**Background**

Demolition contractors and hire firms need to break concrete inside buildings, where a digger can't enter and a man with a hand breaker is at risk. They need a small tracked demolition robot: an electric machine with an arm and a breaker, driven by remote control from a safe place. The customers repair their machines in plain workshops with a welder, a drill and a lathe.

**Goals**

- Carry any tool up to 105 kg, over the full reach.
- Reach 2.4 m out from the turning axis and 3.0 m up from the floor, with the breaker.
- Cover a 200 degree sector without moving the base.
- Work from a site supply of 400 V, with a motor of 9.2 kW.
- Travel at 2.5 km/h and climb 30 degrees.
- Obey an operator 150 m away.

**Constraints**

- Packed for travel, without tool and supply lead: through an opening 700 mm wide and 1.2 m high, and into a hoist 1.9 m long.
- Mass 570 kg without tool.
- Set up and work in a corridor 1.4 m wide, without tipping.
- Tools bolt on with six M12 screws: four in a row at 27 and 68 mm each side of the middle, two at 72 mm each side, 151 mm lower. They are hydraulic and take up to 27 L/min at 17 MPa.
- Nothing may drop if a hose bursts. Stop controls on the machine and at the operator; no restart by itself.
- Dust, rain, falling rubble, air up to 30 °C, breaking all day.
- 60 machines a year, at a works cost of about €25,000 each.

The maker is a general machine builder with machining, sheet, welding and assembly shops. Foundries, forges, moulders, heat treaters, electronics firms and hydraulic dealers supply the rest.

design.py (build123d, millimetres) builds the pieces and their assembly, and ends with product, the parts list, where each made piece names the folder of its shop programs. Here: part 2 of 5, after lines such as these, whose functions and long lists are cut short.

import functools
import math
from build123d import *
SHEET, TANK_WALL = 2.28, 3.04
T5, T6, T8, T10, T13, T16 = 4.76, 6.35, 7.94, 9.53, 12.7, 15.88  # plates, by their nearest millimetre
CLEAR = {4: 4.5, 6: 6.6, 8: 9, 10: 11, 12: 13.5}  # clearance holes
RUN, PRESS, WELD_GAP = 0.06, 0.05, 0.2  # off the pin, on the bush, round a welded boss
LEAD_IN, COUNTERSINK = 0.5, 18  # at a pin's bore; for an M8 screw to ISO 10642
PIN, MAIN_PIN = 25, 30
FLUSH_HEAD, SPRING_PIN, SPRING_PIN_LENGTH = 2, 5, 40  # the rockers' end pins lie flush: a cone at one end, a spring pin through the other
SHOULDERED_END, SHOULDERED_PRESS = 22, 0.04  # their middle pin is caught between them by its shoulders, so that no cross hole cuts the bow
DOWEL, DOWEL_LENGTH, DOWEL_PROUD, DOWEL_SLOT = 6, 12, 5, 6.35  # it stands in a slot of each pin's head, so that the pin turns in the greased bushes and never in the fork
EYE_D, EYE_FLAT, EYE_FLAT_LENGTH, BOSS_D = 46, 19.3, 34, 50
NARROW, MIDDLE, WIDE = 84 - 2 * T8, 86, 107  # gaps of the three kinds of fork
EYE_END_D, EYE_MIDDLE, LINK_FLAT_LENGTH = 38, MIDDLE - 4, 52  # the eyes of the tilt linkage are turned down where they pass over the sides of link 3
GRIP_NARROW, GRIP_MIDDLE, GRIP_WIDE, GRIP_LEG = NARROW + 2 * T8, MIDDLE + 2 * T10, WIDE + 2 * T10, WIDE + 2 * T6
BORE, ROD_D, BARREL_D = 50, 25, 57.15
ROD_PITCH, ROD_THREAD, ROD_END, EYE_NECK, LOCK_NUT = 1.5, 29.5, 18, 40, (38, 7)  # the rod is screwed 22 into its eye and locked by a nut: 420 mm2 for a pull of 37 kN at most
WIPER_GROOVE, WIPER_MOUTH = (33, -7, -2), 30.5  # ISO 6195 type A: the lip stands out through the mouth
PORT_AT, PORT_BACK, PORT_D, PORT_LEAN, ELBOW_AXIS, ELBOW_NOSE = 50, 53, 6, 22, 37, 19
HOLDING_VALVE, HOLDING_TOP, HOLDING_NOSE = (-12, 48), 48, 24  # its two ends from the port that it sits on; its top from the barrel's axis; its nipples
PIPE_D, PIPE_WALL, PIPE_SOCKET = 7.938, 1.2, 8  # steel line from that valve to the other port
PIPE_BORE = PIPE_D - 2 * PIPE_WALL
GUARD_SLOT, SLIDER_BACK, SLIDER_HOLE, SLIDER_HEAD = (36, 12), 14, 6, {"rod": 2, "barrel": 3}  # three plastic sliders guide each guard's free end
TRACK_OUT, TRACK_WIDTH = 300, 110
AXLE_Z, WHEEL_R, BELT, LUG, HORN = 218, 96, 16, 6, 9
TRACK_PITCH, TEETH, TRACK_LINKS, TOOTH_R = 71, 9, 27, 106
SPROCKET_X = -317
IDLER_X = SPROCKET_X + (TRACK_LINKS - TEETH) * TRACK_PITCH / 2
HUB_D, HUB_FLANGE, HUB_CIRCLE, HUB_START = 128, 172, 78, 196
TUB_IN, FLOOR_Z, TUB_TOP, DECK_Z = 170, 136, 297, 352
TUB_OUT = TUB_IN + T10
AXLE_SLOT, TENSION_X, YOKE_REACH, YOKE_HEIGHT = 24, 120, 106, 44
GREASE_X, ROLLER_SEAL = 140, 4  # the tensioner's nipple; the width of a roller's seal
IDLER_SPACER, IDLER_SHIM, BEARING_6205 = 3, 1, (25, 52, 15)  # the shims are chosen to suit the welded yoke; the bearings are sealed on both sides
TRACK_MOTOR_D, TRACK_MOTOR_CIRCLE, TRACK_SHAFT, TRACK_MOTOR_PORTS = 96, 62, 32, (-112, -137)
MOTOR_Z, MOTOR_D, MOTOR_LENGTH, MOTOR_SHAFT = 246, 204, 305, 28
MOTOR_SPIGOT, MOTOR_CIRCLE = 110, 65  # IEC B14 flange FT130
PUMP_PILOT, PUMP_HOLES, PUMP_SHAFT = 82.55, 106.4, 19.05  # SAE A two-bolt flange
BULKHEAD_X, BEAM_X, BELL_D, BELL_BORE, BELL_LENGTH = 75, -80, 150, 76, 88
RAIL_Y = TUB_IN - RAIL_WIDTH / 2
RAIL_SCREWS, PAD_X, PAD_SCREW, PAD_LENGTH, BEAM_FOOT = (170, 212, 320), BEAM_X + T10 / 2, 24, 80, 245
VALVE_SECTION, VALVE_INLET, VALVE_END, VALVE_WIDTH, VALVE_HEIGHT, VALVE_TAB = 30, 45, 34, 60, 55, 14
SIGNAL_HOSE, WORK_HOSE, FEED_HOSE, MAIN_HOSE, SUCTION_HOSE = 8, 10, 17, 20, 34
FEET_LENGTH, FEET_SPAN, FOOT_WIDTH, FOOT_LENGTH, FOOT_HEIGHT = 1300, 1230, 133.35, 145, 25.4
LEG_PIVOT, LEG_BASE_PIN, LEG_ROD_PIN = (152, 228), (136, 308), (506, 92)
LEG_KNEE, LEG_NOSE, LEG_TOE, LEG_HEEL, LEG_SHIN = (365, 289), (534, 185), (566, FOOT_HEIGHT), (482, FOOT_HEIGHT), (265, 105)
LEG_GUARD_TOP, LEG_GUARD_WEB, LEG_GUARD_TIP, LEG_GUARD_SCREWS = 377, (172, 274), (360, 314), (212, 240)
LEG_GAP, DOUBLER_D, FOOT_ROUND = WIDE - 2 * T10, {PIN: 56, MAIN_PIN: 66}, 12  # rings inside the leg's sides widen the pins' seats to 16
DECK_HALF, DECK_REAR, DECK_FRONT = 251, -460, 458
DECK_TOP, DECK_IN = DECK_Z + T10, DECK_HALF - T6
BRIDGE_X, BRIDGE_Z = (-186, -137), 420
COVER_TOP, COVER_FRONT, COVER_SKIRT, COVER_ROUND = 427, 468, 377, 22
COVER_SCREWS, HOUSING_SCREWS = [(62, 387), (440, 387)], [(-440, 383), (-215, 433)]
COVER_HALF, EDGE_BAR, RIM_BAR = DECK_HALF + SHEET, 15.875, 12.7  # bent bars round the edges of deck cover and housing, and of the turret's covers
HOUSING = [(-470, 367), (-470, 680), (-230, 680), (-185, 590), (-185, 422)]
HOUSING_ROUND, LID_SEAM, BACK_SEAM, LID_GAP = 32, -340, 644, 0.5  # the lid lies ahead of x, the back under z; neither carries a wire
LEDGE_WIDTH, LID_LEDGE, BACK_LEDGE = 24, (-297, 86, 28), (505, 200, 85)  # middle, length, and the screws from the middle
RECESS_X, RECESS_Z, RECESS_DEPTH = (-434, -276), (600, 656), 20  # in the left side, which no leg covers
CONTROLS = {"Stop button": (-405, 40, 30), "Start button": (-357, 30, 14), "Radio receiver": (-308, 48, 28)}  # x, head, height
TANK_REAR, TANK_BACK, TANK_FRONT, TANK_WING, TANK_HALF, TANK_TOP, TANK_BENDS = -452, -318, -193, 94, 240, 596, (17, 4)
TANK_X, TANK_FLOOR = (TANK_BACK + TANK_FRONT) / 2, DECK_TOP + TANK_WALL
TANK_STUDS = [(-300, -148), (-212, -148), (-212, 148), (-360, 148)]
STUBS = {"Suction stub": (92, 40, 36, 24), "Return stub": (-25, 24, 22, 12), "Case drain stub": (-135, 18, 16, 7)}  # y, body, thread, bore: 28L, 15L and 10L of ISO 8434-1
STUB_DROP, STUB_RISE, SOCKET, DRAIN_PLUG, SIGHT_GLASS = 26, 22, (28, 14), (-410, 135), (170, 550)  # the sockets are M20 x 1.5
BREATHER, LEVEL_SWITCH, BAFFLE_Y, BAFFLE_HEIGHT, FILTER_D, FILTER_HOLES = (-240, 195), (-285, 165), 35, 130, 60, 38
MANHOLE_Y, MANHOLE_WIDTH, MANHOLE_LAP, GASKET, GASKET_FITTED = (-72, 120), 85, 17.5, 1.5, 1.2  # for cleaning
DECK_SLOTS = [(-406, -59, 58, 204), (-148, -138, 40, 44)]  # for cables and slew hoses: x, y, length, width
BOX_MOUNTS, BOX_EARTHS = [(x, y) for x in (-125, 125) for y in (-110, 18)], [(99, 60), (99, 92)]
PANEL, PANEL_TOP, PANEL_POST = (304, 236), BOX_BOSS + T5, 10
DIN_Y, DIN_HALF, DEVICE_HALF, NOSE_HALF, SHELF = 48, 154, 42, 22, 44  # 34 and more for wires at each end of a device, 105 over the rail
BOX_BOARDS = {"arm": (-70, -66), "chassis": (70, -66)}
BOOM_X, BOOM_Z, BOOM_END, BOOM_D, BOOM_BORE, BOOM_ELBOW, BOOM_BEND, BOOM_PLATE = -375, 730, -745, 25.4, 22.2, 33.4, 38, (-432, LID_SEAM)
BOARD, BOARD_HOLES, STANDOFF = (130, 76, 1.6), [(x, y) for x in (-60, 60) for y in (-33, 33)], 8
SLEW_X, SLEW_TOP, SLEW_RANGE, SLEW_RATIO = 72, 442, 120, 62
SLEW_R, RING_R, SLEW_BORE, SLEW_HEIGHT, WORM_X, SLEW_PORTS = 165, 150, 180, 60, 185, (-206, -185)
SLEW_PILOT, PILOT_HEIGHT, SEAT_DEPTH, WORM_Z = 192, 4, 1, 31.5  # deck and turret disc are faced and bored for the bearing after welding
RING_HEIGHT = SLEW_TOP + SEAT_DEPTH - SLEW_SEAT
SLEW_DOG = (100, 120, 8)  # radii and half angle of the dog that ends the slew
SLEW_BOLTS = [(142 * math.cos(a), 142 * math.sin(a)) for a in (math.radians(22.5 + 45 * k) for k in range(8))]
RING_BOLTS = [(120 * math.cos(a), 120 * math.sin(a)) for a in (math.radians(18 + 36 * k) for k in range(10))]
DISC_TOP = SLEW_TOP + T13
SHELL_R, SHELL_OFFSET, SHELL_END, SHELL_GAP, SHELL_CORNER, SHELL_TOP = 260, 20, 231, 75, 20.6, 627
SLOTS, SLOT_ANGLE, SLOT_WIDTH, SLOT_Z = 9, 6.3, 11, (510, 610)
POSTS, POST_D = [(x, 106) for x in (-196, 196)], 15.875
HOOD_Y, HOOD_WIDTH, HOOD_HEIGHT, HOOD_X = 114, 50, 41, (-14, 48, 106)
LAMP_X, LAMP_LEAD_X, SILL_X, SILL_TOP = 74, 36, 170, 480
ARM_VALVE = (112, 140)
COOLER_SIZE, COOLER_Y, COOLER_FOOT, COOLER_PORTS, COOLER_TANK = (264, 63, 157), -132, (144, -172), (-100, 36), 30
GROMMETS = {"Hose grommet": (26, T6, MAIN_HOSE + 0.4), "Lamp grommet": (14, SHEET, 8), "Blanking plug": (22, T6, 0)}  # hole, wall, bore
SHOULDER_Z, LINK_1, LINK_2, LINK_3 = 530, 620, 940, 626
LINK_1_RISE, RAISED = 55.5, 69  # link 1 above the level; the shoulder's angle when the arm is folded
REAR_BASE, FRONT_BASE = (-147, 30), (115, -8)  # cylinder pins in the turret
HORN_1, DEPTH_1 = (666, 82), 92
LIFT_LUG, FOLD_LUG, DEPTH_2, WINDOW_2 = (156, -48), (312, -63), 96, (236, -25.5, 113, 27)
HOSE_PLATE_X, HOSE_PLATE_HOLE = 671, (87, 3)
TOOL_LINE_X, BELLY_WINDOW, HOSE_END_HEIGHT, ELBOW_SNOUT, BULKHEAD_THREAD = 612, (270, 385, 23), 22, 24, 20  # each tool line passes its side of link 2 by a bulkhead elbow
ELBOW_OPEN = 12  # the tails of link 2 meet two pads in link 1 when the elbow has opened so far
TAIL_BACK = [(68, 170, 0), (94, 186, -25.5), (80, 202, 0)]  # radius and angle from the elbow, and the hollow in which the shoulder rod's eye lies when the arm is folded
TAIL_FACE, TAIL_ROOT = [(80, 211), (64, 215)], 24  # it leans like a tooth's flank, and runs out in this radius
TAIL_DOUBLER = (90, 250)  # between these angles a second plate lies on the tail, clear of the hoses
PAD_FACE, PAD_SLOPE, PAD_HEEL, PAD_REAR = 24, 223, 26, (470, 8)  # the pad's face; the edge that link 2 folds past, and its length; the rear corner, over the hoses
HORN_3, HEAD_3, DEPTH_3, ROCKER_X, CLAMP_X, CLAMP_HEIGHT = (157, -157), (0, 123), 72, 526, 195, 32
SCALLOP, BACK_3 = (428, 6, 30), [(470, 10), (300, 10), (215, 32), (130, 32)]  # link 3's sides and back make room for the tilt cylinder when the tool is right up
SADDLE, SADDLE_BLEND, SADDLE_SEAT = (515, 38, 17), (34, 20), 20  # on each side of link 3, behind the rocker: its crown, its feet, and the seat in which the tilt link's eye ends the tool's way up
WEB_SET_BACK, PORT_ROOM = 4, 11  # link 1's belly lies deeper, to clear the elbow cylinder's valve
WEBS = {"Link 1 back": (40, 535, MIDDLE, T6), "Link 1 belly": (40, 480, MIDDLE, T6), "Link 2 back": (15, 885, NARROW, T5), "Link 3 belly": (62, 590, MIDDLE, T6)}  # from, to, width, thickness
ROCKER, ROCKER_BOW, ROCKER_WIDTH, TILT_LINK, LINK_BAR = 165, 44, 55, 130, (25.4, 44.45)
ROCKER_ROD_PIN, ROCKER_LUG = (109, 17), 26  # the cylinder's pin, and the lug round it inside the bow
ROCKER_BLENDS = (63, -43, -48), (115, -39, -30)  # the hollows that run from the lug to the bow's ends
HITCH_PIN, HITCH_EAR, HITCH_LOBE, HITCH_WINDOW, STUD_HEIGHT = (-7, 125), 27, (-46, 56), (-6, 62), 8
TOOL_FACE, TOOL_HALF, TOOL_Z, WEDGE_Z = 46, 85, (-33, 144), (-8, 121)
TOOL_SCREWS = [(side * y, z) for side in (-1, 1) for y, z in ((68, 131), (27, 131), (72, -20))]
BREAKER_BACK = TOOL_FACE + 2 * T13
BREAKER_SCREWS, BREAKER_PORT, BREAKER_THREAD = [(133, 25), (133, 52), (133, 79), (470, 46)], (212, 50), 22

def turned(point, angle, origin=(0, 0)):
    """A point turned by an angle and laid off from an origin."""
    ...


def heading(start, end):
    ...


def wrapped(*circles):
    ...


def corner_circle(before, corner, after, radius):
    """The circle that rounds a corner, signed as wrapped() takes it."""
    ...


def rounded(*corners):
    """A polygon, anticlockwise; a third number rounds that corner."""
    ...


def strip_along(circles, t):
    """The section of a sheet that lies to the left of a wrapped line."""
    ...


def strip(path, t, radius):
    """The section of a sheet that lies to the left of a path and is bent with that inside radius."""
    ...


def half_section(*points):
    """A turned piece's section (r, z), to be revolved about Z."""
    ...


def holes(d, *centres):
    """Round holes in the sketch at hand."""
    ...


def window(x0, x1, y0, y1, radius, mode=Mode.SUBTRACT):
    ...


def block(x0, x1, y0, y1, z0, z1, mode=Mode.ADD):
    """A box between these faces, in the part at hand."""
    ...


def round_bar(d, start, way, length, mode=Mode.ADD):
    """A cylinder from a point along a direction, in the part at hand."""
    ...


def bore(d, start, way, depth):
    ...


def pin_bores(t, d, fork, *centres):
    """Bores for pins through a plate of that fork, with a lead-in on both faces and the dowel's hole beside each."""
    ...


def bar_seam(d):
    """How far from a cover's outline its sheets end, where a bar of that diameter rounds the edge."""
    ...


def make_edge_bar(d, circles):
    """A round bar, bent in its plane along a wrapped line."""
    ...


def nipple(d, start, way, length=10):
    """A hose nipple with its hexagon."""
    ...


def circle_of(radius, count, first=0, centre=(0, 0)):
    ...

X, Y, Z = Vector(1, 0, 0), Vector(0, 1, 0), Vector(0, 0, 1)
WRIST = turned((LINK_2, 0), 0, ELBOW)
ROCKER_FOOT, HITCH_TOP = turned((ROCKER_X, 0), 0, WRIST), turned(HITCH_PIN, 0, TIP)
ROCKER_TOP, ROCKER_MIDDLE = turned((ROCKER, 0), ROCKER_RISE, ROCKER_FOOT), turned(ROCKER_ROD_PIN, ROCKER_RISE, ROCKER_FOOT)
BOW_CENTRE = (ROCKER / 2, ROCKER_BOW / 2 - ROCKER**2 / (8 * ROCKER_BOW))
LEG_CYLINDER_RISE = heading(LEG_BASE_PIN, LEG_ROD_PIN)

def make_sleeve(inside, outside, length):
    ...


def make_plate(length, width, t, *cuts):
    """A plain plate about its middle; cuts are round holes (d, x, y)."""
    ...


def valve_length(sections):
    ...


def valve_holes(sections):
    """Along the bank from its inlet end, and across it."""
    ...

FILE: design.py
def make_leg_doubler(d):
    centre = LEG_PIVOT if d == MAIN_PIN else LEG_ROD_PIN
    with BuildPart() as part:
        round_bar(DOUBLER_D[d], centre, Z, T10)
        pin_bores(T10, d, "leg", centre)
    return part.part


def make_leg_back():
    with BuildPart() as part:
        extrude(strip([turned((2, 0), heading(LEG_TOE, LEG_NOSE), LEG_TOE), LEG_NOSE, LEG_KNEE], T5, 2 * T5), WIDE / 2, both=True)
    return part.part


def make_leg_belly():
    return make_plate(math.dist(LEG_SHIN, LEG_HEEL) - 10, WIDE, T5)


def make_foot():
    """Sawn from flat bar, with a bevel under its inner end; Z runs outward to the toe at z = 0."""
    with BuildPart() as part:
        with BuildSketch(Plane.YZ):
            Polygon((0, 0), (0, FOOT_HEIGHT - FOOT_LENGTH), (FOOT_HEIGHT, -FOOT_LENGTH), (FOOT_HEIGHT, 0), align=None)
        extrude(amount=FOOT_WIDTH / 2, both=True)
        fillet(part.edges().filter_by(Axis.Y).group_by(Axis.Z)[-1], FOOT_ROUND)
    return part.part


def make_hood(half, top, web, tip, skirt):
    """A web from web[0] to web[1] at that top, two skirts bent down, and a tongue bent down to tip."""
    bend, way = 2 * SHEET, 1 if web[1] > web[0] else -1
    with BuildPart() as part:
        section = strip([(half, top - bend - 1), (half, top), (-half, top), (-half, top - bend - 1)], SHEET, SHEET)
        extrude(Plane((web[0], 0, 0), x_dir=Z, z_dir=-X) * section, abs(web[1] - web[0]), dir=X * way)
        for z in (-half, half - SHEET):
            extrude(Pos(0, 0, z) * skirt, SHEET, dir=Z)
        extrude(strip([tip, (web[1] + 4 * way, top), (web[1] - way, top)][::way], SHEET, SHEET), half - bend - 0.5, both=True)
    return part.part


def make_leg_guard():
    """Rides on the cylinder and slides over the leg as it folds."""
    half, edge = GRIP_LEG / 2 + 1 + SHEET, LEG_GUARD_TOP - 2 * SHEET
    skirt = rounded((122, edge, 8), (86, 335, 15), (86, 283, 14), (LEG_GUARD_TIP[0], 283, 4), (LEG_GUARD_TIP[0], LEG_GUARD_TIP[1] - 2), (LEG_GUARD_WEB[1] + 8, edge))
    with BuildPart() as part:
        add(make_hood(half, LEG_GUARD_TOP, LEG_GUARD_WEB, LEG_GUARD_TIP, skirt))
        for y in LEG_GUARD_SCREWS:
            bore(CLEAR[6], (y, LEG_GUARD_TOP, 0), -Y, SHEET)
    return part.part


def make_guard_stay():
    top = LEG_GUARD_TOP - SHEET
    with BuildPart() as part:
        with BuildSketch():
            foot = [(102, HOLDING_TOP + 4), (102, BARREL_D / 2), (165, BARREL_D / 2)]  # it steps round the holding valve
            Polygon(*(turned(point, LEG_CYLINDER_RISE, LEG_BASE_PIN) for point in foot), (LEG_GUARD_SCREWS[1] + 11, top), (LEG_GUARD_SCREWS[0] - 11, top), align=None)
        extrude(amount=T13)
        for y in LEG_GUARD_SCREWS:
            bore(6, (y, top, T13 / 2), -Y, 13)
    return part.part


# ---------------------------------------------------------------- deck, tank and covers


def deck_screws():
    return [(x, y) for x in (PAD_X - PAD_SCREW, PAD_X + PAD_SCREW, *RAIL_SCREWS) for y in (-RAIL_Y, RAIL_Y)]


def make_deck():
    with BuildPart() as part:
        with BuildSketch():
            with Locations(((DECK_REAR + DECK_FRONT) / 2, 0)):
                Rectangle(DECK_FRONT - DECK_REAR, 2 * DECK_IN)
            holes(SLEW_PILOT, (SLEW_X, 0))
            holes(CLEAR[12], *deck_screws(), *((SLEW_X + x, y) for x, y in SLEW_BOLTS))
            holes(CLEAR[10], *TANK_STUDS)
            holes(SOCKET[0] + 20, DRAIN_PLUG)
            for y, body, _, _ in STUBS.values():
                holes(body + 20, (TANK_X, y))
            for x, y, length, width in DECK_SLOTS:
                window(x - length / 2, x + length / 2, y - width / 2, y + width / 2, 10)
        extrude(amount=T10)
        bore(2 * SLEW_R + 6, (SLEW_X, 0, T10), -Z, SEAT_DEPTH)
    return part.part


def make_deck_side():
    with BuildPart() as part:
        with BuildSketch():
            add(rounded((DECK_REAR, DECK_Z), (DECK_FRONT, DECK_Z), (DECK_FRONT, 375), (450, 375), (450, 402, 4), (-60, 402), (BRIDGE_X[1], 409), (BRIDGE_X[1], BRIDGE_Z), (-203, BRIDGE_Z),
                        (-203, 448, 5), (-235, 448, 10), (-400, 398), (-452, 398, 4), (-452, 365), (DECK_REAR, 365)))
            holes(6, *COVER_SCREWS, *HOUSING_SCREWS)
        extrude(amount=T6)
    return part.part


def make_deck_bridge():
    return make_plate(BRIDGE_X[1] - BRIDGE_X[0], 2 * DECK_IN, T5)


def cover_circles(inset=0):
    """The deck cover's outline, up its front and back along its top."""
    r = COVER_ROUND + SHEET
    return [(COVER_FRONT - inset, COVER_SKIRT), (COVER_FRONT - r, COVER_TOP - r, r - inset), (BRIDGE_X[1] + 2, COVER_TOP - inset)]


def make_deck_cover():
    """Slides on from the front; its slot passes the slew ring."""
    with BuildPart() as part:
        extrude(strip_along(cover_circles(), SHEET), COVER_HALF - bar_seam(EDGE_BAR), both=True)
        with BuildSketch(Plane.XZ.offset(-COVER_TOP)):
            with Locations((SLEW_X - RING_R, 0)):
                SlotCenterToCenter(2 * RING_R, 2 * RING_R + 6)
        extrude(amount=SHEET, mode=Mode.SUBTRACT)
    return part.part


def make_deck_cover_side():
    with BuildPart() as part:
        with BuildSketch():
            add(wrapped((BRIDGE_X[1] + 2, 407), (60, COVER_SKIRT), *cover_circles(bar_seam(EDGE_BAR))))
            holes(CLEAR[6], *COVER_SCREWS)
        extrude(amount=SHEET)
    return part.part


def make_deck_cover_edge():
    return make_edge_bar(EDGE_BAR, cover_circles(EDGE_BAR / 2))


def housing_circles(inset=0):
    """The rear housing's outline, up its front and down its back."""
    way, r = HOUSING[::-1], HOUSING_ROUND + SHEET
    bends = [(*corner_circle(*corners, r)[:2], r - inset) for corners in zip(way, way[1:], way[2:])]
    return [(way[0][0] - inset, way[0][1]), *bends, (way[-1][0] + inset, way[-1][1])]


def ledge_screws(ledge):
    """Along the ledge, and as y."""
    middle, _, reach = ledge
    return [(middle + end * reach, side * (COVER_HALF - EDGE_BAR - LEDGE_WIDTH / 2)) for end in (-1, 1) for side in (-1, 1)]


def make_ledge(ledge, t):
    _, length, reach = ledge
    return make_plate(length, LEDGE_WIDTH, t, (6, -reach, 0), (6, reach, 0))


def make_housing_lid():
    """Front wall, slope and the front of the roof. It lifts off the filler, the filter and the tank's cover."""
    roof = HOUSING[1][1]
    with BuildPart() as part:
        extrude(strip_along([*housing_circles()[:3], (LID_SEAM + LID_GAP, roof)], SHEET), COVER_HALF - bar_seam(EDGE_BAR) - LID_GAP, both=True)
        for x, y in ledge_screws(LID_LEDGE):
            bore(CLEAR[6], (x, roof, y), -Y, SHEET)
    return part.part


def make_housing_roof():
    """The fixed rear part of the roof, which carries the boom."""
    (rear, roof), bend = HOUSING[1], housing_circles()[3]
    with BuildPart() as part:
        extrude(strip_along([(LID_SEAM, roof), bend, (rear, BACK_SEAM)], SHEET), COVER_HALF - bar_seam(EDGE_BAR), both=True)
        bore(BOOM_ELBOW + WELD_GAP, (BOOM_X, roof, 0), -Y, SHEET)
    return part.part


def make_housing_back():
    """Comes off for the electrical box's door; the oil's level shows through it."""
    half = COVER_HALF - bar_seam(EDGE_BAR) - LID_GAP
    with BuildPart() as part:
        with BuildSketch():
            window(-half, half, HOUSING[0][1], BACK_SEAM - LID_GAP, 2, Mode.ADD)
            holes(CLEAR[6], *((y, z) for z, y in ledge_screws(BACK_LEDGE)))
            holes(SOCKET[0] + 4, SIGHT_GLASS)
        extrude(amount=SHEET)
    return part.part


def make_boom_plate():
    """Under the roof; it leads the boom's load to the two edge bars."""
    return make_plate(BOOM_PLATE[1] - BOOM_PLATE[0], 2 * (COVER_HALF - EDGE_BAR), T5, (BOOM_ELBOW + WELD_GAP, BOOM_X - sum(BOOM_PLATE) / 2, 0))


def make_housing_side(controls=False):
    with BuildPart() as part:
        with BuildSketch():
            add(wrapped((-440, HOUSING[0][1]), *housing_circles(bar_seam(EDGE_BAR))))
            holes(CLEAR[6], *HOUSING_SCREWS)
            if controls:
                window(*RECESS_X, *RECESS_Z, 8)
        extrude(amount=SHEET)
    return part.part


def make_housing_edge():
    return make_edge_bar(EDGE_BAR, housing_circles(EDGE_BAR / 2))


def make_recess():
    """Holds the controls behind the left side's window; the stop button stands 10 proud of it. Drawn in (y, z)."""
    y, (z0, z1) = COVER_HALF - RECESS_DEPTH - SHEET, RECESS_Z
    with BuildPart() as part:
        section = strip([(DECK_HALF, z1 + SHEET), (y, z1 + SHEET), (y, z0 - SHEET), (DECK_HALF, z0 - SHEET)], SHEET, SHEET)
        extrude(Pos(0, 0, RECESS_X[0]) * section, RECESS_X[1] - RECESS_X[0], dir=Z)
        for x, _, _ in CONTROLS.values():
            bore(22.3, (y, (z0 + z1) / 2, x), X, SHEET)  # IEC 60947-5-1 panel hole
    return part.part


def make_boom_socket():
    rise, r = BOOM_Z - BOOM_BEND - HOUSING[1][1], BOOM_ELBOW / 2
    with BuildPart() as part:
        revolve(half_section((14, -SHEET - T5), (r, -SHEET - T5), (r, 0), (24, 0), (24, 6), (28, 6), (28, rise), (14, rise)), Axis.Z)
    return part.part


def make_boom():
    return make_sleeve(BOOM_BORE, BOOM_D, BOOM_X - BOOM_BEND - BOOM_END)


def tank_plan():
    wide, tight = (radius + TANK_WALL for radius in TANK_BENDS)
    return rounded((TANK_BACK, -TANK_HALF), (TANK_FRONT, -TANK_HALF, wide), (TANK_FRONT, TANK_HALF, wide), (TANK_REAR, TANK_HALF), (TANK_REAR, TANK_WING, tight), (TANK_BACK, TANK_WING, TANK_BENDS[1]))


def make_tank_shell():
    """Right end, front and left end."""
    with BuildPart() as part:
        section = strip([(TANK_BACK, -TANK_HALF), (TANK_FRONT, -TANK_HALF), (TANK_FRONT, TANK_HALF), (TANK_REAR, TANK_HALF)], TANK_WALL, TANK_BENDS[0])
        extrude(Pos(0, 0, TANK_FLOOR) * section, TANK_TOP - T6 - TANK_FLOOR, dir=Z)
    return part.part


def make_tank_back():
    with BuildPart() as part:
        section = strip([(TANK_REAR, TANK_HALF - TANK_WALL), (TANK_REAR, TANK_WING), (TANK_BACK, TANK_WING), (TANK_BACK, TANK_WALL - TANK_HALF)], TANK_WALL, TANK_BENDS[1])
        extrude(Pos(0, 0, TANK_FLOOR) * section, TANK_TOP - T6 - TANK_FLOOR, dir=Z)
        bore(SOCKET[0] + WELD_GAP, (TANK_REAR, *SIGHT_GLASS), X, TANK_WALL)
    return part.part


def make_tank_floor():
    with BuildPart() as part:
        with BuildSketch():
            add(tank_plan())
            holes(SOCKET[0] + WELD_GAP, DRAIN_PLUG)
            for y, body, _, _ in STUBS.values():
                holes(body + WELD_GAP, (TANK_X, y))
        extrude(amount=TANK_WALL)
    return part.part


def make_tank_baffle():
    """Between return and suction; a gap under it lets the tank run empty."""
    return make_plate(TANK_FRONT - TANK_BACK - 2 * TANK_WALL, BAFFLE_HEIGHT, TANK_WALL)


def manhole(lap, mode):
    window(TANK_X - MANHOLE_WIDTH / 2 - lap, TANK_X + MANHOLE_WIDTH / 2 + lap, MANHOLE_Y[0] - lap, MANHOLE_Y[1] + lap, 20, mode)


def manhole_screws():
    (y0, y1), reach = MANHOLE_Y, 9.5
    return [(TANK_X + side * (MANHOLE_WIDTH / 2 + reach), y) for side in (-1, 1) for y in (y0 + 15, (y0 + y1) / 2, y1 - 15)] + [(TANK_X, y0 - reach), (TANK_X, y1 + reach)]


def filter_screws():
    return [(TANK_X + x, STUBS["Return stub"][0]) for x in (-FILTER_HOLES, FILTER_HOLES)]


def make_tank_lid():
    """Tapped before it is welded on; the tank is washed out through its opening."""
    with BuildPart() as part:
        with BuildSketch():
            add(tank_plan())
            manhole(0, Mode.SUBTRACT)
            holes(6, *manhole_screws())
            holes(20, BREATHER, LEVEL_SWITCH)
        extrude(amount=T6)
    return part.part


def make_tank_cover():
    with BuildPart() as part:
        with BuildSketch():
            manhole(MANHOLE_LAP, Mode.ADD)
            holes(CLEAR[6], *manhole_screws())
            holes(FILTER_D + 1, (TANK_X, STUBS["Return stub"][0]))
            holes(6, *filter_screws())
        extrude(amount=T6)
    return part.part


def make_tank_gasket():
    with BuildPart() as part:
        with BuildSketch():
            manhole(MANHOLE_LAP, Mode.ADD)
            manhole(0, Mode.SUBTRACT)
            holes(CLEAR[6], *manhole_screws())
        extrude(amount=GASKET)
    return part.part


def make_bell_housing():
    """z = 0 lies on the bulkhead; the pump sits on the far end."""
    rim, r, way = BELL_D / 2, PUMP_PILOT / 2, BELL_BORE / 2
    with BuildPart() as part:
        revolve(half_section((way, -4), (MOTOR_SPIGOT / 2 - 0.53, -4), (MOTOR_SPIGOT / 2 - 0.03, -3.5), (MOTOR_SPIGOT / 2 - 0.03, 0), (rim, 0), (rim, BELL_LENGTH - 1), (rim - 1, BELL_LENGTH),
                             (r + 1, BELL_LENGTH), (r, BELL_LENGTH - 1), (r, BELL_LENGTH - 8), (way, BELL_LENGTH - 8)), Axis.Z)
        for x, y in circle_of(MOTOR_CIRCLE, 4, 45):
            bore(CLEAR[8], (x, y, 0), Z, BELL_LENGTH)
        for x, y in circle_of(PUMP_HOLES / 2, 2):
            bore(10, (x, y, BELL_LENGTH), -Z, 22)
    return part.part


# ---------------------------------------------------------------- electrics


def box_board_posts():
    return [(middle[0] + x, middle[1] + y) for middle in BOX_BOARDS.values() for x, y in BOARD_HOLES]


def panel_screws():
    """For the DIN rail."""
    return [(x, DIN_Y) for x in (14 - DIN_HALF, 0, DIN_HALF - 14)]


def make_panel():
    with BuildPart() as part:
        with BuildSketch():
            RectangleRounded(*PANEL, 10)
            holes(CLEAR[6], *BOX_MOUNTS)
            holes(4.2, *box_board_posts())
            holes(4, *panel_screws())
        extrude(amount=T5)
    return part.part


def make_driver_board():
    """Fourteen solenoid outputs on a CAN line."""
    with BuildPart() as part:
        with BuildSketch():
            RectangleRounded(*BOARD[:2], 3)
            holes(3.2, *BOARD_HOLES)
        extrude(amount=BOARD[2])
    return part.part


# ---------------------------------------------------------------- turret, about the slew axis


def shell_circles(inset=0):
    """The plan of one cover's wall: a long arc between two flats."""
    corner = (SHELL_END - SHELL_CORNER, 94.5, SHELL_CORNER - inset)
    return [(SHELL_END - inset, SHELL_GAP), corner, (0, -SHELL_OFFSET, SHELL_R - inset), (-corner[0], *corner[1:]), (inset - SHELL_END, SHELL_GAP)]


def arm_valve_screws():
    return [(ARM_VALVE[0] - along, ARM_VALVE[1] + across) for along, across in valve_holes(5)]


def cooler_screws():
    return [(side * COOLER_FOOT[0], COOLER_FOOT[1]) for side in (-1, 1)]


def make_turret_disc():
    half = shell_circles(SHEET + 1.5)[1:-1]
    with BuildPart() as part:
        with BuildSketch():
            add(wrapped(*half, *((-x, -y, r) for x, y, r in half)))
            holes(SLEW_PILOT, (0, 0))
            holes(CLEAR[12], *RING_BOLTS)
            holes(8, *arm_valve_screws(), *cooler_screws())
        extrude(amount=T13)
        bore(2 * RING_R + 6, (0, 0, 0), Z, SEAT_DEPTH)
    return part.part


def make_turret_cheek():
    """About the shoulder pin; hoses pass under its arch."""
    foot = DISC_TOP - SHOULDER_Z
    with BuildPart() as part:
        with BuildSketch():
            add(wrapped((-190, foot), (-130, foot), (-102, foot + 46, -18), (0, 0, 35), (76, foot + 25, -18), (100, foot), (160, foot), (*FRONT_BASE, 36), (0, 0, 48), (*REAR_BASE, 36)))
        extrude(amount=T10)
        pin_bores(T10, MAIN_PIN, "turret", (0, 0))
        pin_bores(T10, PIN, "turret", REAR_BASE, FRONT_BASE)
    return part.part


def make_turret_sill():
    with BuildPart() as part:
        extrude(strip([(SHELL_END - 1, SLEW_TOP), (SHELL_END - 1, SILL_TOP), (SILL_X, SILL_TOP), (SILL_X, DISC_TOP)], SHEET, SHEET), SHELL_GAP - 1, both=True)
    return part.part


def make_cover_post():
    length = SHELL_TOP - SHEET - DISC_TOP
    with BuildPart() as part:
        round_bar(POST_D, (0, 0, 0), Z, length)
        bore(6, (0, 0, length), -Z, 13)
    return part.part


def make_turret_wall():
    with BuildPart() as part:
        extrude(Pos(0, 0, SLEW_TOP) * strip_along(shell_circles(), SHEET), SHELL_TOP - bar_seam(RIM_BAR) - SLEW_TOP, dir=Z)
        for k in range(SLOTS):
            way = Vector(turned((0, 1), (k - (SLOTS - 1) / 2) * SLOT_ANGLE))
            with BuildSketch(Plane(Vector(0, -SHELL_OFFSET, sum(SLOT_Z) / 2) + way * (SHELL_R - 6), x_dir=Z, z_dir=way)):
                SlotOverall(SLOT_Z[1] - SLOT_Z[0], SLOT_WIDTH)
            extrude(amount=8, mode=Mode.SUBTRACT)
    return part.part


def make_turret_rim():
    return make_edge_bar(RIM_BAR, shell_circles(RIM_BAR / 2))


def make_turret_roof(side):
    """side 1 is the left one, -1 the right one. Its inner edge is bent down; the lamp's lead passes under the hood."""
    first, *circles, last = shell_circles(bar_seam(RIM_BAR))
    edge = SHELL_GAP + 2 * SHEET
    with BuildPart() as part:
        with BuildSketch(Plane.XY.offset(SHELL_TOP - SHEET)):
            add(wrapped((first[0], edge), *circles, (last[0], edge)))
            holes(CLEAR[6], *POSTS, (side * LAMP_X, HOOD_Y))
            holes(GROMMETS["Lamp grommet"][0], (side * LAMP_LEAD_X, HOOD_Y))
        extrude(amount=SHEET)
        extrude(Plane.YZ * strip([(edge + 1, SHELL_TOP), (SHELL_GAP, SHELL_TOP), (SHELL_GAP, SHELL_TOP - 70)], SHEET, SHEET), SHELL_END - RIM_BAR - 1, both=True)
    return part.part


def make_lamp_hood():
    """y = 0 stands on the roof."""
    (tail, knee, nose), edge = HOOD_X, HOOD_HEIGHT - 2 * SHEET
    skirt = rounded((tail + 2, 0), (nose - 13, 0), (nose, edge), (knee - 8, edge))
    with BuildPart() as part:
        add(make_hood(HOOD_WIDTH / 2, HOOD_HEIGHT, (nose, knee + 2), (tail + 2, 2.5), skirt))
    return part.part


# ---------------------------------------------------------------- arm


def make_web(piece):
    start, end, width, t = WEBS[piece]
    return make_plate(end - start, width, t)


def make_link_1_side():
    r = DEPTH_1 / 2
    with BuildPart() as part:
        with BuildSketch():
            add(wrapped((0, 0, r), (LINK_1, 0, r), (*HORN_1, 37), (490, r + 200, -200)))
            holes(BOSS_D + WELD_GAP, (0, 0))
        extrude(amount=T10)
        pin_bores(T10, MAIN_PIN, "link 1", (LINK_1, 0))
        pin_bores(T10, PIN, "link 1", HORN_1)
    return part.part


def make_elbow_pad():
    """Welded inside each side of link 1 and under its back; the tail of link 2 comes down flat on its nose. Under the nose, where link 2 folds past, the weld lies in a groove and is dressed flush."""
    tip, nose = (turned((radius, 0), angle + ELBOW_OPEN - LINK_1_RISE, (LINK_1, 0)) for radius, angle in TAIL_FACE)
    far, heel = turned((PAD_FACE, 0), heading(nose, tip), nose), turned((PAD_HEEL, 0), PAD_SLOPE, nose)
    top, end = DEPTH_1 / 2 - WEB_SET_BACK - T6, WEBS["Link 1 back"][1]
    with BuildPart() as part:
        with BuildSketch():
            add(rounded(nose, (*far, 8), (end, top), (PAD_REAR[0], top), PAD_REAR, (*heel, 10)))
        extrude(amount=T16)
    return part.part


def tail():
    """The corners and hollows of link 2's tail, as wrapped() takes them."""
    tip, root = (turned((radius, 0), angle) for radius, angle in TAIL_FACE)
    return [*((*turned((radius, 0), angle), hollow) for radius, angle, hollow in TAIL_BACK), tip, (*turned((0, TAIL_ROOT), heading(root, tip), root), -TAIL_ROOT)]


def make_tail_doubler():
    """Welded on the inside of each tail of link 2 and to the boss; their common edge is grooved, welded and dressed flush."""
    first, last = TAIL_DOUBLER
    with BuildPart() as part:
        with BuildSketch():
            add(wrapped((0, 0, DEPTH_2 / 2), *tail()))
            Polygon((0, 0), *(turned((2 * DEPTH_2, 0), angle) for angle in (first, (first + last) / 2, last)), align=None, mode=Mode.INTERSECT)
            holes(BOSS_D + WELD_GAP, (0, 0))
        extrude(amount=T8)
    return part.part

def make_link_2_side():
    r, (x, y, length, width) = DEPTH_2 / 2, WINDOW_2
    with BuildPart() as part:
        with BuildSketch():
            add(wrapped((0, 0, r), *tail(), (0, 0, r), (*LIFT_LUG, 32), (222, -223, -150), (*FOLD_LUG, 31), (410, -r - 80, -80), (LINK_2, 0, r)))
            holes(BOSS_D + WELD_GAP, (0, 0), (LINK_2, 0))
            with Locations((x, y)):
                SlotOverall(length, width, mode=Mode.SUBTRACT)
            holes(BREAKER_THREAD + 0.5, (TOOL_LINE_X, HOSE_PLATE_HOLE[1]))  # filled by the bulkhead elbow
        extrude(amount=T8)
        pin_bores(T8, PIN, "link 2", LIFT_LUG, FOLD_LUG)
    return part.part


def make_link_2_belly():
    """Raised over the two lugs; the hoses of the third cylinder come down through it."""
    low = WEB_SET_BACK - DEPTH_2 / 2
    with BuildPart() as part:
        extrude(strip([(90, -11), (410, -11), (520, low), (LINK_2 - 60, low)], T5, 2 * T5), NARROW / 2, both=True)
        with BuildSketch(Plane.XZ.offset(11)):
            window(*BELLY_WINDOW[:2], -BELLY_WINDOW[2], BELLY_WINDOW[2], 12, Mode.ADD)
        extrude(amount=-T5, mode=Mode.SUBTRACT)
    return part.part


def make_hose_plate():
    """Across link 2, drawn in (outward, up)."""
    inner, edge = GRIP_NARROW / 2, DEPTH_2 / 2
    with BuildPart() as part:
        with BuildSketch():
            add(rounded((inner, edge), (inner, -edge), (52, -58), (56, -88, 10), (107, -72, 12), (107, edge, 4)))
            holes(GROMMETS["Hose grommet"][0], HOSE_PLATE_HOLE)
            holes(12, (86, -41))
            holes(9, (94, -63), (67, -73))
        extrude(amount=T6)
    return part.part


def clamp_screws():
    return [(CLAMP_X, y) for y in (-17, 17)]


def tilt_range():
    """The tool's angle right up and right down."""
    return [tool_angle(angle) for angle in swing("tilt", ROCKER_FOOT, turned(HEAD_3, 0, WRIST), ROCKER_MIDDLE)]


def make_link_3_side():
    r, (reach, blend) = DEPTH_3 / 2, SADDLE_BLEND
    front, rear = ((SADDLE[0] + sense * reach, r + blend, -blend) for sense in (1, -1))
    eye = turned(HITCH_PIN, tilt_range()[0], (LINK_3, 0))
    with BuildPart() as part:
        with BuildSketch():
            add(wrapped((0, 0, 38), (-65, -238, -205), (*HORN_3, 29), (347, -r - 165, -165), (LINK_3, 0, r), front, SADDLE, rear, (212, r + 210, -210), (*HEAD_3, 29)))
            holes(2 * SADDLE_SEAT, turned((SADDLE_SEAT - EYE_END_D / 2, 0), heading(SADDLE, eye), eye))
            holes(EYE_D + WELD_GAP, (ROCKER_X, 0), (LINK_3, 0))
            holes(6, *clamp_screws())
            holes(2 * SCALLOP[2], (SCALLOP[0], r - SCALLOP[1] + SCALLOP[2]))
        extrude(amount=T10)
        pin_bores(T10, MAIN_PIN, "link 3", (0, 0))
        pin_bores(T10, PIN, "link 3", HORN_3, HEAD_3)
    return part.part


def make_link_3_back():
    with BuildPart() as part:
        extrude(strip(BACK_3, T6, 2 * T6), MIDDLE / 2, both=True)
    return part.part


def rocker_pins():
    """The pin at each end of the rocker, with the direction in which it lies from the middle of the bow."""
    return [(point, heading(BOW_CENTRE, point)) for point in ((0, 0), (ROCKER, 0))]


def make_rocker(left):
    """A C that clears the tool's pivot. The left one is countersunk for the end pins' heads, the right one cross drilled for their spring pins."""
    end, crown = ROCKER_WIDTH / 2, (ROCKER / 2, ROCKER_BOW)
    with BuildPart() as part:
        with BuildSketch():
            SlotArc(Edge.make_three_point_arc((0, 0), crown, (ROCKER, 0)), ROCKER_WIDTH)
            add(wrapped((0, 0, end), ROCKER_BLENDS[0], (*ROCKER_ROD_PIN, ROCKER_LUG), ROCKER_BLENDS[1], (ROCKER, 0, end), crown))
        extrude(amount=T10)
        bores = [(point, PIN / 2, FLUSH_HEAD if left else LEAD_IN) for point, _ in rocker_pins()]
        for point, r, mouth in (*bores, (ROCKER_ROD_PIN, SHOULDERED_END / 2, LEAD_IN)):
            section = half_section((0, 0), (r + mouth, 0), (r, mouth), (r, T10 - LEAD_IN), (r + LEAD_IN, T10), (0, T10))
            revolve(Pos(*point) * section, Axis(point, Z), mode=Mode.SUBTRACT)
        if not left:
            for point, angle in rocker_pins():
                bore(SPRING_PIN, (*turned((-ROCKER_WIDTH, 0), angle, point), T10 / 2), turned((1, 0), angle), 2 * ROCKER_WIDTH)
    return part.part


def make_tilt_link():
    with BuildPart() as part:
        with BuildSketch():
            Rectangle(*LINK_BAR)
        extrude(amount=TILT_LINK - 2 * EYE_FLAT)
    return part.part


def make_hitch_cheek():
    with BuildPart() as part:
        with BuildSketch():
            add(wrapped((0, 0, HITCH_EAR), (*HITCH_PIN, HITCH_EAR), (-72, 101, -31), (*HITCH_LOBE, 19), (-62, 8, -31)))
            holes(12.2, HITCH_LOBE)
            with Locations(HITCH_WINDOW):
                SlotOverall(30, 20, rotation=120, mode=Mode.SUBTRACT)
        extrude(amount=T10)
        pin_bores(T10, PIN, "hitch", (0, 0), HITCH_PIN)
    return part.part


def make_hook_stud():
    """Buckets and small tools hook over these."""
    with BuildPart() as part:
        revolve(half_section((0, -T10), (5.5, -T10), (6, 0.5 - T10), (6, 0), (10, 0), (10, STUD_HEIGHT - 1), (9, STUD_HEIGHT), (0, STUD_HEIGHT)), Axis.Z)
    return part.part


def make_tool_gusset():
    """A wedge that stands on the tool plate; the cheek laps it on the outside and is welded along both edges of the lap."""
    low, high = WEDGE_Z
    with BuildPart() as part:
        with BuildSketch():
            add(rounded((TOOL_FACE - 4, low), (TOOL_FACE, low), (TOOL_FACE, high), (14, high + 2), (9, 100, 5), (7, 36, 8), (24, 24, 20)))
        extrude(amount=T10)
    return part.part


def make_tool_plate():
    with BuildPart() as part:
        with BuildSketch():
            window(-TOOL_HALF, TOOL_HALF, *TOOL_Z, 8, Mode.ADD)
            holes(12, *TOOL_SCREWS)
        extrude(amount=T13)
    return part.part


def make_cradle_head():
    with BuildPart() as part:
        with BuildSketch():
            window(-TOOL_HALF - 2, TOOL_HALF + 2, TOOL_Z[0] - 2, TOOL_Z[1] + 2, 8, Mode.ADD)
            holes(CLEAR[12], *TOOL_SCREWS)
        extrude(amount=T13)
    return part.part


def make_cradle_side():
    with BuildPart() as part:
        with BuildSketch():
            add(rounded((BREAKER_BACK, -2), (500, 4, 10), (522, 22, 6), (522, 70, 6), (514, 88, 6), (490, 88, 6), (482, 80, 6), (295, 80, 20), (245, 98, 20), (BREAKER_BACK, 108)))
            holes(CLEAR[12], *BREAKER_SCREWS)
            window(168, 232, 34, 66, 12)  # for the hose elbow
        extrude(amount=T10)
    return part.part


# ---------------------------------------------------------------- bought parts, to their catalogue sizes


def hex_socket(across, top, depth):
    extrude(Face(Wire.make_polygon([(*p, top) for p in circle_of(across / math.sqrt(3), 6)])), depth, dir=-Z, mode=Mode.SUBTRACT)


def make_screw(kind, d, length):
    """A cap, button, countersunk or pan head screw."""
    r = d / 2
    head = {"cap": [(r, 0), (0.75 * d + (d < 12) / 2, 0), (0.75 * d + (d < 12) / 2, 0.9 * d), (0.66 * d, d), (0, d)],
            "button": [(r, 0), (0.875 * d, 0), (0.875 * d, 0.1 * d), (0.7 * d, 0.36 * d), (0.36 * d, 0.55 * d), (0, 0.55 * d)],
            "countersunk": [(r, -0.62 * d), (1.12 * d, 0), (0, 0)],
            "pan": [(r, 0), (2.8, 0), (2.8, 1.1), (1.6, 2.4), (0, 2.4)]}[kind]
    with BuildPart() as part:
        revolve(half_section((0, -length), (r - 0.1 * d, -length), (r, 0.1 * d - length), *head), Axis.Z)
        hex_socket({"cap": 0.8, "pan": 0.6}.get(kind, 0.64) * d, head[-1][1], 0.4 * d)
    return part.part


def hexagon(across, z0, z1):
    extrude(Face(Wire.make_polygon([(*p, z0) for p in circle_of(across / math.sqrt(3), 6)])), z1 - z0, dir=Z)


def make_hex_screw(d, length, across, height):
    with BuildPart() as part:
        revolve(half_section((0, -length), (d / 2 - 0.6, -length), (d / 2, 0.6 - length), (d / 2, 0), (0, 0)), Axis.Z)
        hexagon(across, 0, height)
    return part.part


def make_dowel():
    r = DOWEL / 2
    with BuildPart() as part:
        revolve(half_section((0, 0), (r - 0.6, 0), (r, 0.6), (r, DOWEL_LENGTH - 0.6), (r - 0.6, DOWEL_LENGTH), (0, DOWEL_LENGTH)), Axis.Z)
    return part.part


def make_spring_pin():
    r, end = SPRING_PIN / 2, SPRING_PIN_LENGTH
    with BuildPart() as part:
        revolve(half_section((r - 1, 0), (r - 0.4, 0), (r, 1), (r, end - 1), (r - 0.4, end), (r - 1, end)), Axis.Z)
    return part.part


def make_set_screw(d, length):
    with BuildPart() as part:
        revolve(half_section((0, -length), (0.35 * d, -length), (d / 2, 0.15 * d - length), (d / 2, 0), (0, 0)), Axis.Z)
        hex_socket(d / 2, 0, d / 2)
    return part.part


def make_lock_nut():
    with BuildPart() as part:
        with BuildSketch():
            RegularPolygon(8, 6, major_radius=False)
        extrude(amount=8.4)
        round_bar(14, (0, 0, 8.4), Z, 2.8)
        bore(10, (0, 0, 0), Z, 12)
    return part.part


def make_rod_nut():
    """Slotted for a hook spanner."""
    with BuildPart() as part:
        with BuildSketch():
            Circle(LOCK_NUT[0] / 2)
            holes(ROD_D, (0, 0))
            with PolarLocations(LOCK_NUT[0] / 2, 4):
                Rectangle(4, 5, mode=Mode.SUBTRACT)
        extrude(amount=LOCK_NUT[1])
    return part.part


def make_weld_stud(d, length, nut=False, flange=False):
    with BuildPart() as part:
        round_bar(d, (0, 0, 0), -Z, length)
        if flange:
            round_bar(d + 2, (0, 0, 0), -Z, 0.8)
        if nut:
            hexagon(10, 2 - length, 7 - length)
    return part.part


def make_slider(height):
    """Its split stem snaps through a guard's sheet, whose inside is z = 0."""
    r = SLIDER_HOLE / 2
    with BuildPart() as part:
        revolve(half_section((0, -height), (3, -height), (5, -0.6), (5, 0), (r - 0.05, 0), (r - 0.05, SHEET), (r + 0.4, SHEET), (r - 0.4, SHEET + 1), (0, SHEET + 1)), Axis.Z)
        block(-0.75, 0.75, -r - 1, r + 1, 0, SHEET + 1, Mode.SUBTRACT)
    return part.part


def make_grease_nipple():
    with BuildPart() as part:
        revolve(half_section((0, -6), (4, -6), (4, 0), (5, 0), (5, 3.5), (3.5, 3.5), (0, 1.5)), Axis.Z)
    return part.part


def make_seal(inside, outside, width, lip):
    """A ring that lies in its groove; the bore (lip 1) or the rod (lip -1) squeezes its lip by a seventh."""
    a, b = (inside / 2, outside / 2)[::lip]
    with BuildPart() as part:
        revolve(half_section((a, 0.2), (b - lip * 0.8, 0.2), (b + (b - a) * 0.16, width / 2), (b - lip * 0.8, width - 0.2), (a, width - 0.2)), Axis.Z)
    return part.part


def make_wiper():
    """z = 0 is the gland's face, which the lip passes."""
    r, (d, z0, z1) = ROD_D / 2, WIPER_GROOVE
    with BuildPart() as part:
        revolve(half_section((r + 0.6, z0 + 0.1), (d / 2, z0 + 0.1), (d / 2, z1 - 0.1), (r + 2.2, z1 - 0.1), (r + 0.6, 1), (r - 0.5, 1), (r + 0.2, z1)), Axis.Z)
    return part.part


def make_o_ring(inside, cord):
    with BuildPart() as part:
        Torus((inside + cord) / 2, cord / 2)
    return part.part


def make_port_elbow():
    """Weld-on elbow: X points away from the barrel's axis, the pipe's socket along -Z."""
    with BuildPart() as part:
        block(BORE / 2, ELBOW_AXIS + 7, -7, 7, -7, 7)
        round_bar(13, (ELBOW_AXIS, 0, 0), -Z, ELBOW_NOSE)
        bore(BARREL_D, (0, 0, -10), Z, 20)
        bore(PORT_D, (0, 0, 0), X, ELBOW_AXIS + 3)
        bore(PIPE_BORE, (ELBOW_AXIS, 0, 0), -Z, ELBOW_NOSE)
        bore(PIPE_D + 0.16, (ELBOW_AXIS, 0, -ELBOW_NOSE), Z, PIPE_SOCKET)
    return part.part


def make_holding_valve():
    """A block that is welded over one port of a barrel and piped to the other, with a counterbalance cartridge for each: X points away from the barrel's axis, both nipples along -Z."""
    own, piped = (turned((ELBOW_AXIS, 0), lean) for lean in (-PORT_LEAN, PORT_LEAN))
    z0, z1 = HOLDING_VALVE
    with BuildPart() as part:
        block(20, HOLDING_TOP, -22, 22, z0, z1)
        bore(BARREL_D, (0, 0, z0), Z, z1 - z0)
        for side, at in ((-1, own), (1, piped)):
            nipple(WORK_HOSE, (*at, z0), -Z, HOLDING_NOSE + z0)
            extrude(Plane((36, side * 22, 26), z_dir=Y * side) * Face(Wire.make_polygon(circle_of(10, 6))), 7)
        bore(PORT_D, (0, 0, 0), (*own, 0), ELBOW_AXIS + 3)
        bore(PIPE_BORE, (*own, 0), -Z, HOLDING_NOSE)
        bore(PIPE_BORE, (*piped, z1), -Z, z1 + HOLDING_NOSE)
        bore(PIPE_D + 0.16, (*piped, z1), -Z, PIPE_SOCKET)
    return part.part


def make_bearing_ring(outer):
    d, outside, width = BEARING_6205
    return make_sleeve(33.8, outside, width) if outer else make_sleeve(d, 33.6, width)


def make_track():
    """Rubber on steel cords, about the sprocket's axis: tread lugs outside, drive pockets and guide horns inside."""
    span, arc = IDLER_X - SPROCKET_X, TEETH * TRACK_PITCH / 2

    def station(s):
        """Where the track is after that run from the sprocket's rearmost point; X points outward."""
        s = (s - arc / 2) % (2 * span + 2 * arc)
        back = s >= span + arc
        s -= back * (span + arc)
        return Location((span - min(s, span) if back else min(s, span), 0, 0), (0, 0, 270 + 180 * back + 180 * max(s - span, 0) / arc))

    with BuildPart() as part:
        with BuildSketch():
            with Locations((span / 2, 0)):
                SlotCenterToCenter(span, 2 * (WHEEL_R + BELT))
                SlotCenterToCenter(span, 2 * WHEEL_R, mode=Mode.SUBTRACT)
            with Locations(*(station(k * TRACK_PITCH / 2) * Pos(WHEEL_R + BELT + LUG / 2 - 1, 0) for k in range(2 * TRACK_LINKS))):
                Trapezoid(24, LUG + 2, 70, rotation=-90)
            with Locations(*(station((k + 0.5) * TRACK_PITCH / 2) * Pos(WHEEL_R + BELT / 2, 0) for k in range(2 * TRACK_LINKS))):
                Circle(4.5, mode=Mode.SUBTRACT)
        extrude(amount=TRACK_WIDTH / 2, both=True)
        with Locations(*(station(k * TRACK_PITCH) * Pos(WHEEL_R + 1.5, 0) for k in range(TRACK_LINKS))):
            Box(20, 32, T16 + 3, mode=Mode.SUBTRACT)
        with Locations(*(station((k + 0.5) * TRACK_PITCH) * Pos(WHEEL_R - HORN / 2 + 1, 0, z) for k in range(TRACK_LINKS) for z in (-16, 16))):
            Box(HORN + 1, 18, 11)
    return part.part


def make_track_motor():
    """Orbital wheel motor with a spring brake; its flange lies on z = 0, outside the chassis, and its ports look along Y."""
    with BuildPart() as part:
        round_bar(TRACK_MOTOR_D, (0, 0, 0), -Z, 95)
        round_bar(TRACK_MOTOR_D - 8, (0, 0, -95), -Z, 60)
        with BuildSketch():
            RectangleRounded(112, 112, 12)
            holes(CLEAR[10], *circle_of(TRACK_MOTOR_CIRCLE, 4, 45))
        extrude(amount=13)
        block(-16, 16, 0, 36 + 8, -150, -98)
        for z in TRACK_MOTOR_PORTS:
            nipple(10, (0, 44, z), Y, 3.5)
        bore(40.1, (0, 0, 13), -Z, 120)
        bore(60.1, (0, 0, -20), -Z, 30)
    return part.part


def make_track_shaft():
    shoulder = HUB_START - TUB_OUT
    with BuildPart() as part:
        revolve(half_section((0, -106), (20, -106), (20, -49.9), (30, -49.9), (30, -20.1), (20, -20.1), (20, shoulder), (TRACK_SHAFT / 2 - 0.01, shoulder), (TRACK_SHAFT / 2 - 0.01, shoulder + 65),
                             (TRACK_SHAFT / 2 - 1, shoulder + 66), (0, shoulder + 66)), Axis.Z)
        block(0, TRACK_SHAFT / 2 + 3, -4.98, 4.98, shoulder + 8, shoulder + 58)  # its key, DIN 6885
        bore(8, (0, 0, shoulder + 66), -Z, 22)
    return part.part


def make_tensioner():
    """Grease cylinder; z = 0 bears on the frame's rib, its ram on the yoke, and its nipple looks along X."""
    end = IDLER_X - YOKE_REACH - T10 - TENSION_X
    with BuildPart() as part:
        revolve(half_section((0, -T10), (10, -T10), (10, 0), (20, 0), (20, 62), (12.5, 62), (12.5, end), (6, end), (6, end + T10 - 1), (0, end + T10 - 1)), Axis.Z)
        round_bar(8, (0, 0, GREASE_X - TENSION_X), X, 34)
    return part.part


def make_motor_stator():
    """A compact motor with ribs, fan cowl and terminal box, as a standard frame 132 has no room between floor and deck; z = 0 is its flange."""
    with BuildPart() as part:
        revolve(half_section((0, -3.5), (MOTOR_SPIGOT / 2 - 0.01, -3.5), (MOTOR_SPIGOT / 2 - 0.01, 0), (80, 0), (80, 22), (88, 30), (88, 235), (MOTOR_D / 2, 235), (MOTOR_D / 2, MOTOR_LENGTH - 15),
                             (85, MOTOR_LENGTH), (0, MOTOR_LENGTH)), Axis.Z)
        with Locations((0, 0, 135)), PolarLocations(93, 24):
            Box(16, 4, 200)
        block(80, 128, -45, 45, 60, 160)
        round_bar(22, (114, 20, 60), -Z, 14)
        bore(30.1, (0, 0, -3.5), Z, 240)
        bore(106, (0, 0, 45), Z, 170)
        for x, y in circle_of(MOTOR_CIRCLE, 4, 45):
            bore(8, (x, y, 0), Z, 18)
    return part.part


def make_motor_rotor():
    with BuildPart() as part:
        revolve(half_section((0, -60), (MOTOR_SHAFT / 2, -60), (MOTOR_SHAFT / 2, -4), (15, -4), (15, 45.1), (52.5, 45.1), (52.5, 214.9), (15, 214.9), (15, 235), (0, 235)), Axis.Z)
        block(0, MOTOR_SHAFT / 2 + 3, -4, 4, -55, -15)  # its key
    return part.part


def make_coupling():
    """Jaw coupling; z = 0 is its end at the motor."""
    with BuildPart() as part:
        revolve(half_section((0, 0), (28, 0), (28, 38), (26, 38), (26, 50), (28, 50), (28, 78), (0, 78)), Axis.Z)
        bore(MOTOR_SHAFT + 0.02, (0, 0, 0), Z, 48)
        block(0, MOTOR_SHAFT / 2 + 3.3, -4.01, 4.01, 0, 48, Mode.SUBTRACT)
        bore(PUMP_SHAFT + 0.02, (0, 0, 78), -Z, 26)
        block(-PUMP_SHAFT / 2 - 2.3, 0, -2.4, 2.4, 52, 78, Mode.SUBTRACT)
        bore(8, (0, 0, 22), X, 28)  # for the set screw on the motor's key
    return part.part


PUMP_PORTS = {"suction": ((-92, -32, 92), Z), "pressure": ((42, -76, 97), -Z), "sense": ((22, 60, 140), Y), "drain": ((0, 34, 175), Z)}


def make_pump_body():
    """Load-sensing piston pump; z = 0 is its flange."""
    with BuildPart() as part:
        with BuildSketch():
            add(wrapped((0, 0, 48), (PUMP_HOLES / 2, 0, 13)))
            add(wrapped((0, 0, 48), (-PUMP_HOLES / 2, 0, 13)))
            holes(CLEAR[10], *circle_of(PUMP_HOLES / 2, 2))
        extrude(amount=13)
        round_bar(PUMP_PILOT - 0.04, (0, 0, 0), -Z, 6)
        round_bar(80, (0, 0, 13), Z, 40)
        with BuildSketch(Plane.XY.offset(53)):
            RectangleRounded(104, 96, 22)
        extrude(amount=112)
        block(4, 40, 40, 52, 70, 160)  # the regulator
        round_bar(40, (-30, -32, 62), -X, 84)
        round_bar(SUCTION_HOSE + 2, (-92, -32, 62), Z, 30)
        round_bar(26, (42, -30, 120), -Y, 59)
        nipple(FEED_HOSE, (42, -76, 109), -Z, 12)
        nipple(8, (22, 52, 140), Y, 8)
        nipple(10, (0, 34, 165), Z)
        bore(PUMP_SHAFT + 0.1, (0, 0, -6), Z, 150)
        bore(66, (0, 0, 60), Z, 60)
    return part.part


def make_pump_rotor():
    with BuildPart() as part:
        revolve(half_section((0, -32), (PUMP_SHAFT / 2, -32), (PUMP_SHAFT / 2, 60.1), (32, 60.1), (32, 119.9), (PUMP_SHAFT / 2, 119.9), (PUMP_SHAFT / 2, 142), (0, 142)), Axis.Z)
        block(0, PUMP_SHAFT / 2 + 2, -2.38, 2.38, -30, -12)  # its key
    return part.part


def valve_ports(sections):
    """Hose size, place and direction of each port. The chassis bank takes the pump's oil at IN, passes it on at P, and sends all that returns to the tank at OUT."""
    end, side = valve_length(sections) - VALVE_END / 2, lambda d, along, z: (d, (-along, 0, z), -Y)
    ports = {f"{k + 1}{line}": side(MAIN_HOSE if (sections, k) == (5, 4) else WORK_HOSE, VALVE_INLET + (k + 0.5) * VALVE_SECTION + shift, z)
             for k in range(sections) for line, shift, z in (("A", -6, 20), ("B", 6, 42))}
    ports |= {"P": side(FEED_HOSE, 22, 20), "LS": side(SIGNAL_HOSE, 33, 42), "T": side(MAIN_HOSE, end, 20)}
    if sections == 7:
        ports |= {"LS2": side(SIGNAL_HOSE, 12, 42), "IN": (FEED_HOSE, (-26, 42, VALVE_HEIGHT), Z), "OUT": (MAIN_HOSE, (-end, 13, VALVE_HEIGHT), Z)}
    return ports


def make_valve_bank(sections):
    """Proportional sections along -X from the inlet; the ports look along -Y and the solenoids stand on top."""
    length = valve_length(sections)
    with BuildPart() as part:
        block(-length, 0, 0, VALVE_WIDTH, 0, VALVE_HEIGHT)
        block(-length - 22, 22, 15, VALVE_WIDTH - 15, 0, VALVE_TAB)
        for along, across in valve_holes(sections):
            bore(CLEAR[8], (-along, across, 0), Z, VALVE_TAB)
        for k in range(sections):
            x = -VALVE_INLET - (k + 0.5) * VALVE_SECTION
            block(x + VALVE_SECTION / 2 - 0.5, x + VALVE_SECTION / 2 + 0.5, 0, VALVE_WIDTH, VALVE_HEIGHT - 1, VALVE_HEIGHT, Mode.SUBTRACT)
            for y in (15, VALVE_WIDTH - 15):
                round_bar(26, (x, y, VALVE_HEIGHT), Z, 34)
        block(-length + VALVE_END, -VALVE_INLET, 22, 38, VALVE_HEIGHT + 30, VALVE_HEIGHT + 46)  # plug rail for the coils
        round_bar(20, (-14, 14, VALVE_HEIGHT), Z, 22)  # pressure sensor
        for port in valve_ports(sections).values():
            nipple(*port)
    return part.part


def slew_sector(half_angle, play, mode):
    """The dog under the worm wheel, or the groove that it runs in."""
    inner, outer = SLEW_DOG[0] - play, SLEW_DOG[1] + play
    revolve(Rot(0, 0, -half_angle) * half_section((inner, 3 - play), (outer, 3 - play), (outer, 11), (inner, 11)), Axis.Z, 2 * half_angle, mode=mode)


def make_slew_housing():
    """z = 0 lies on the deck's seat, and its pilot in the deck's bore; the worm lies across the front, with its orbital motor on the right."""
    pilot = SLEW_PILOT / 2 - 0.05
    with BuildPart() as part:
        revolve(half_section((SLEW_BORE / 2, -PILOT_HEIGHT), (pilot - 1, -PILOT_HEIGHT), (pilot, 1 - PILOT_HEIGHT), (pilot, 0), (SLEW_R, 0), (SLEW_R, SLEW_HEIGHT), (RING_R + 0.1, SLEW_HEIGHT),
                             (RING_R + 0.1, 54.1), (160, 54.1), (160, 26), (125, 26), (125, 10), (SLEW_BORE / 2, 10)), Axis.Z)
        block(158, WORM_X, -62, 62, 2 * SEAT_DEPTH + 0.5, SLEW_HEIGHT)
        round_bar(SLEW_HEIGHT - 1, (WORM_X, -105, WORM_Z), Y, 210)
        round_bar(SLEW_HEIGHT - 4, (WORM_X, -105, WORM_Z), -Y, 115)
        for y in SLEW_PORTS:
            nipple(WORK_HOSE, (WORM_X - 26, y, WORM_Z), -X)
        bore(320, (0, 0, 26), Z, 28.1)
        bore(51, (WORM_X, -60, WORM_Z), Y, 120)
        bore(20.1, (WORM_X, -95, WORM_Z), Y, 190)
        block(150, WORM_X, -40, 40, 26, 42, Mode.SUBTRACT)
        slew_sector(SLEW_RANGE + SLEW_DOG[2], 0.5, Mode.SUBTRACT)
        for x, y in SLEW_BOLTS:
            bore(12, (x, y, 0), Z, 24)
    return part.part


def make_slew_ring():
    """The worm wheel, which runs in the housing's ball race and carries the turret on its pilot."""
    pilot, top = SLEW_PILOT / 2 - 0.05, RING_HEIGHT + PILOT_HEIGHT
    with BuildPart() as part:
        revolve(half_section((SLEW_BORE / 2, 10.1), (124.9, 10.1), (124.9, 26.1), (159.9, 26.1), (159.9, 54), (RING_R, 54), (RING_R, RING_HEIGHT), (pilot, RING_HEIGHT), (pilot, top - 1), (pilot - 1, top),
                             (SLEW_BORE / 2, top)), Axis.Z)
        slew_sector(SLEW_DOG[2], 0, Mode.ADD)
        for x, y in RING_BOLTS:
            bore(12, (x, y, RING_HEIGHT), -Z, 24)
    return part.part


def make_slew_worm():
    with BuildPart() as part:
        Cylinder(10, 189.8)
        Cylinder(25, 119.8)
    return part.part
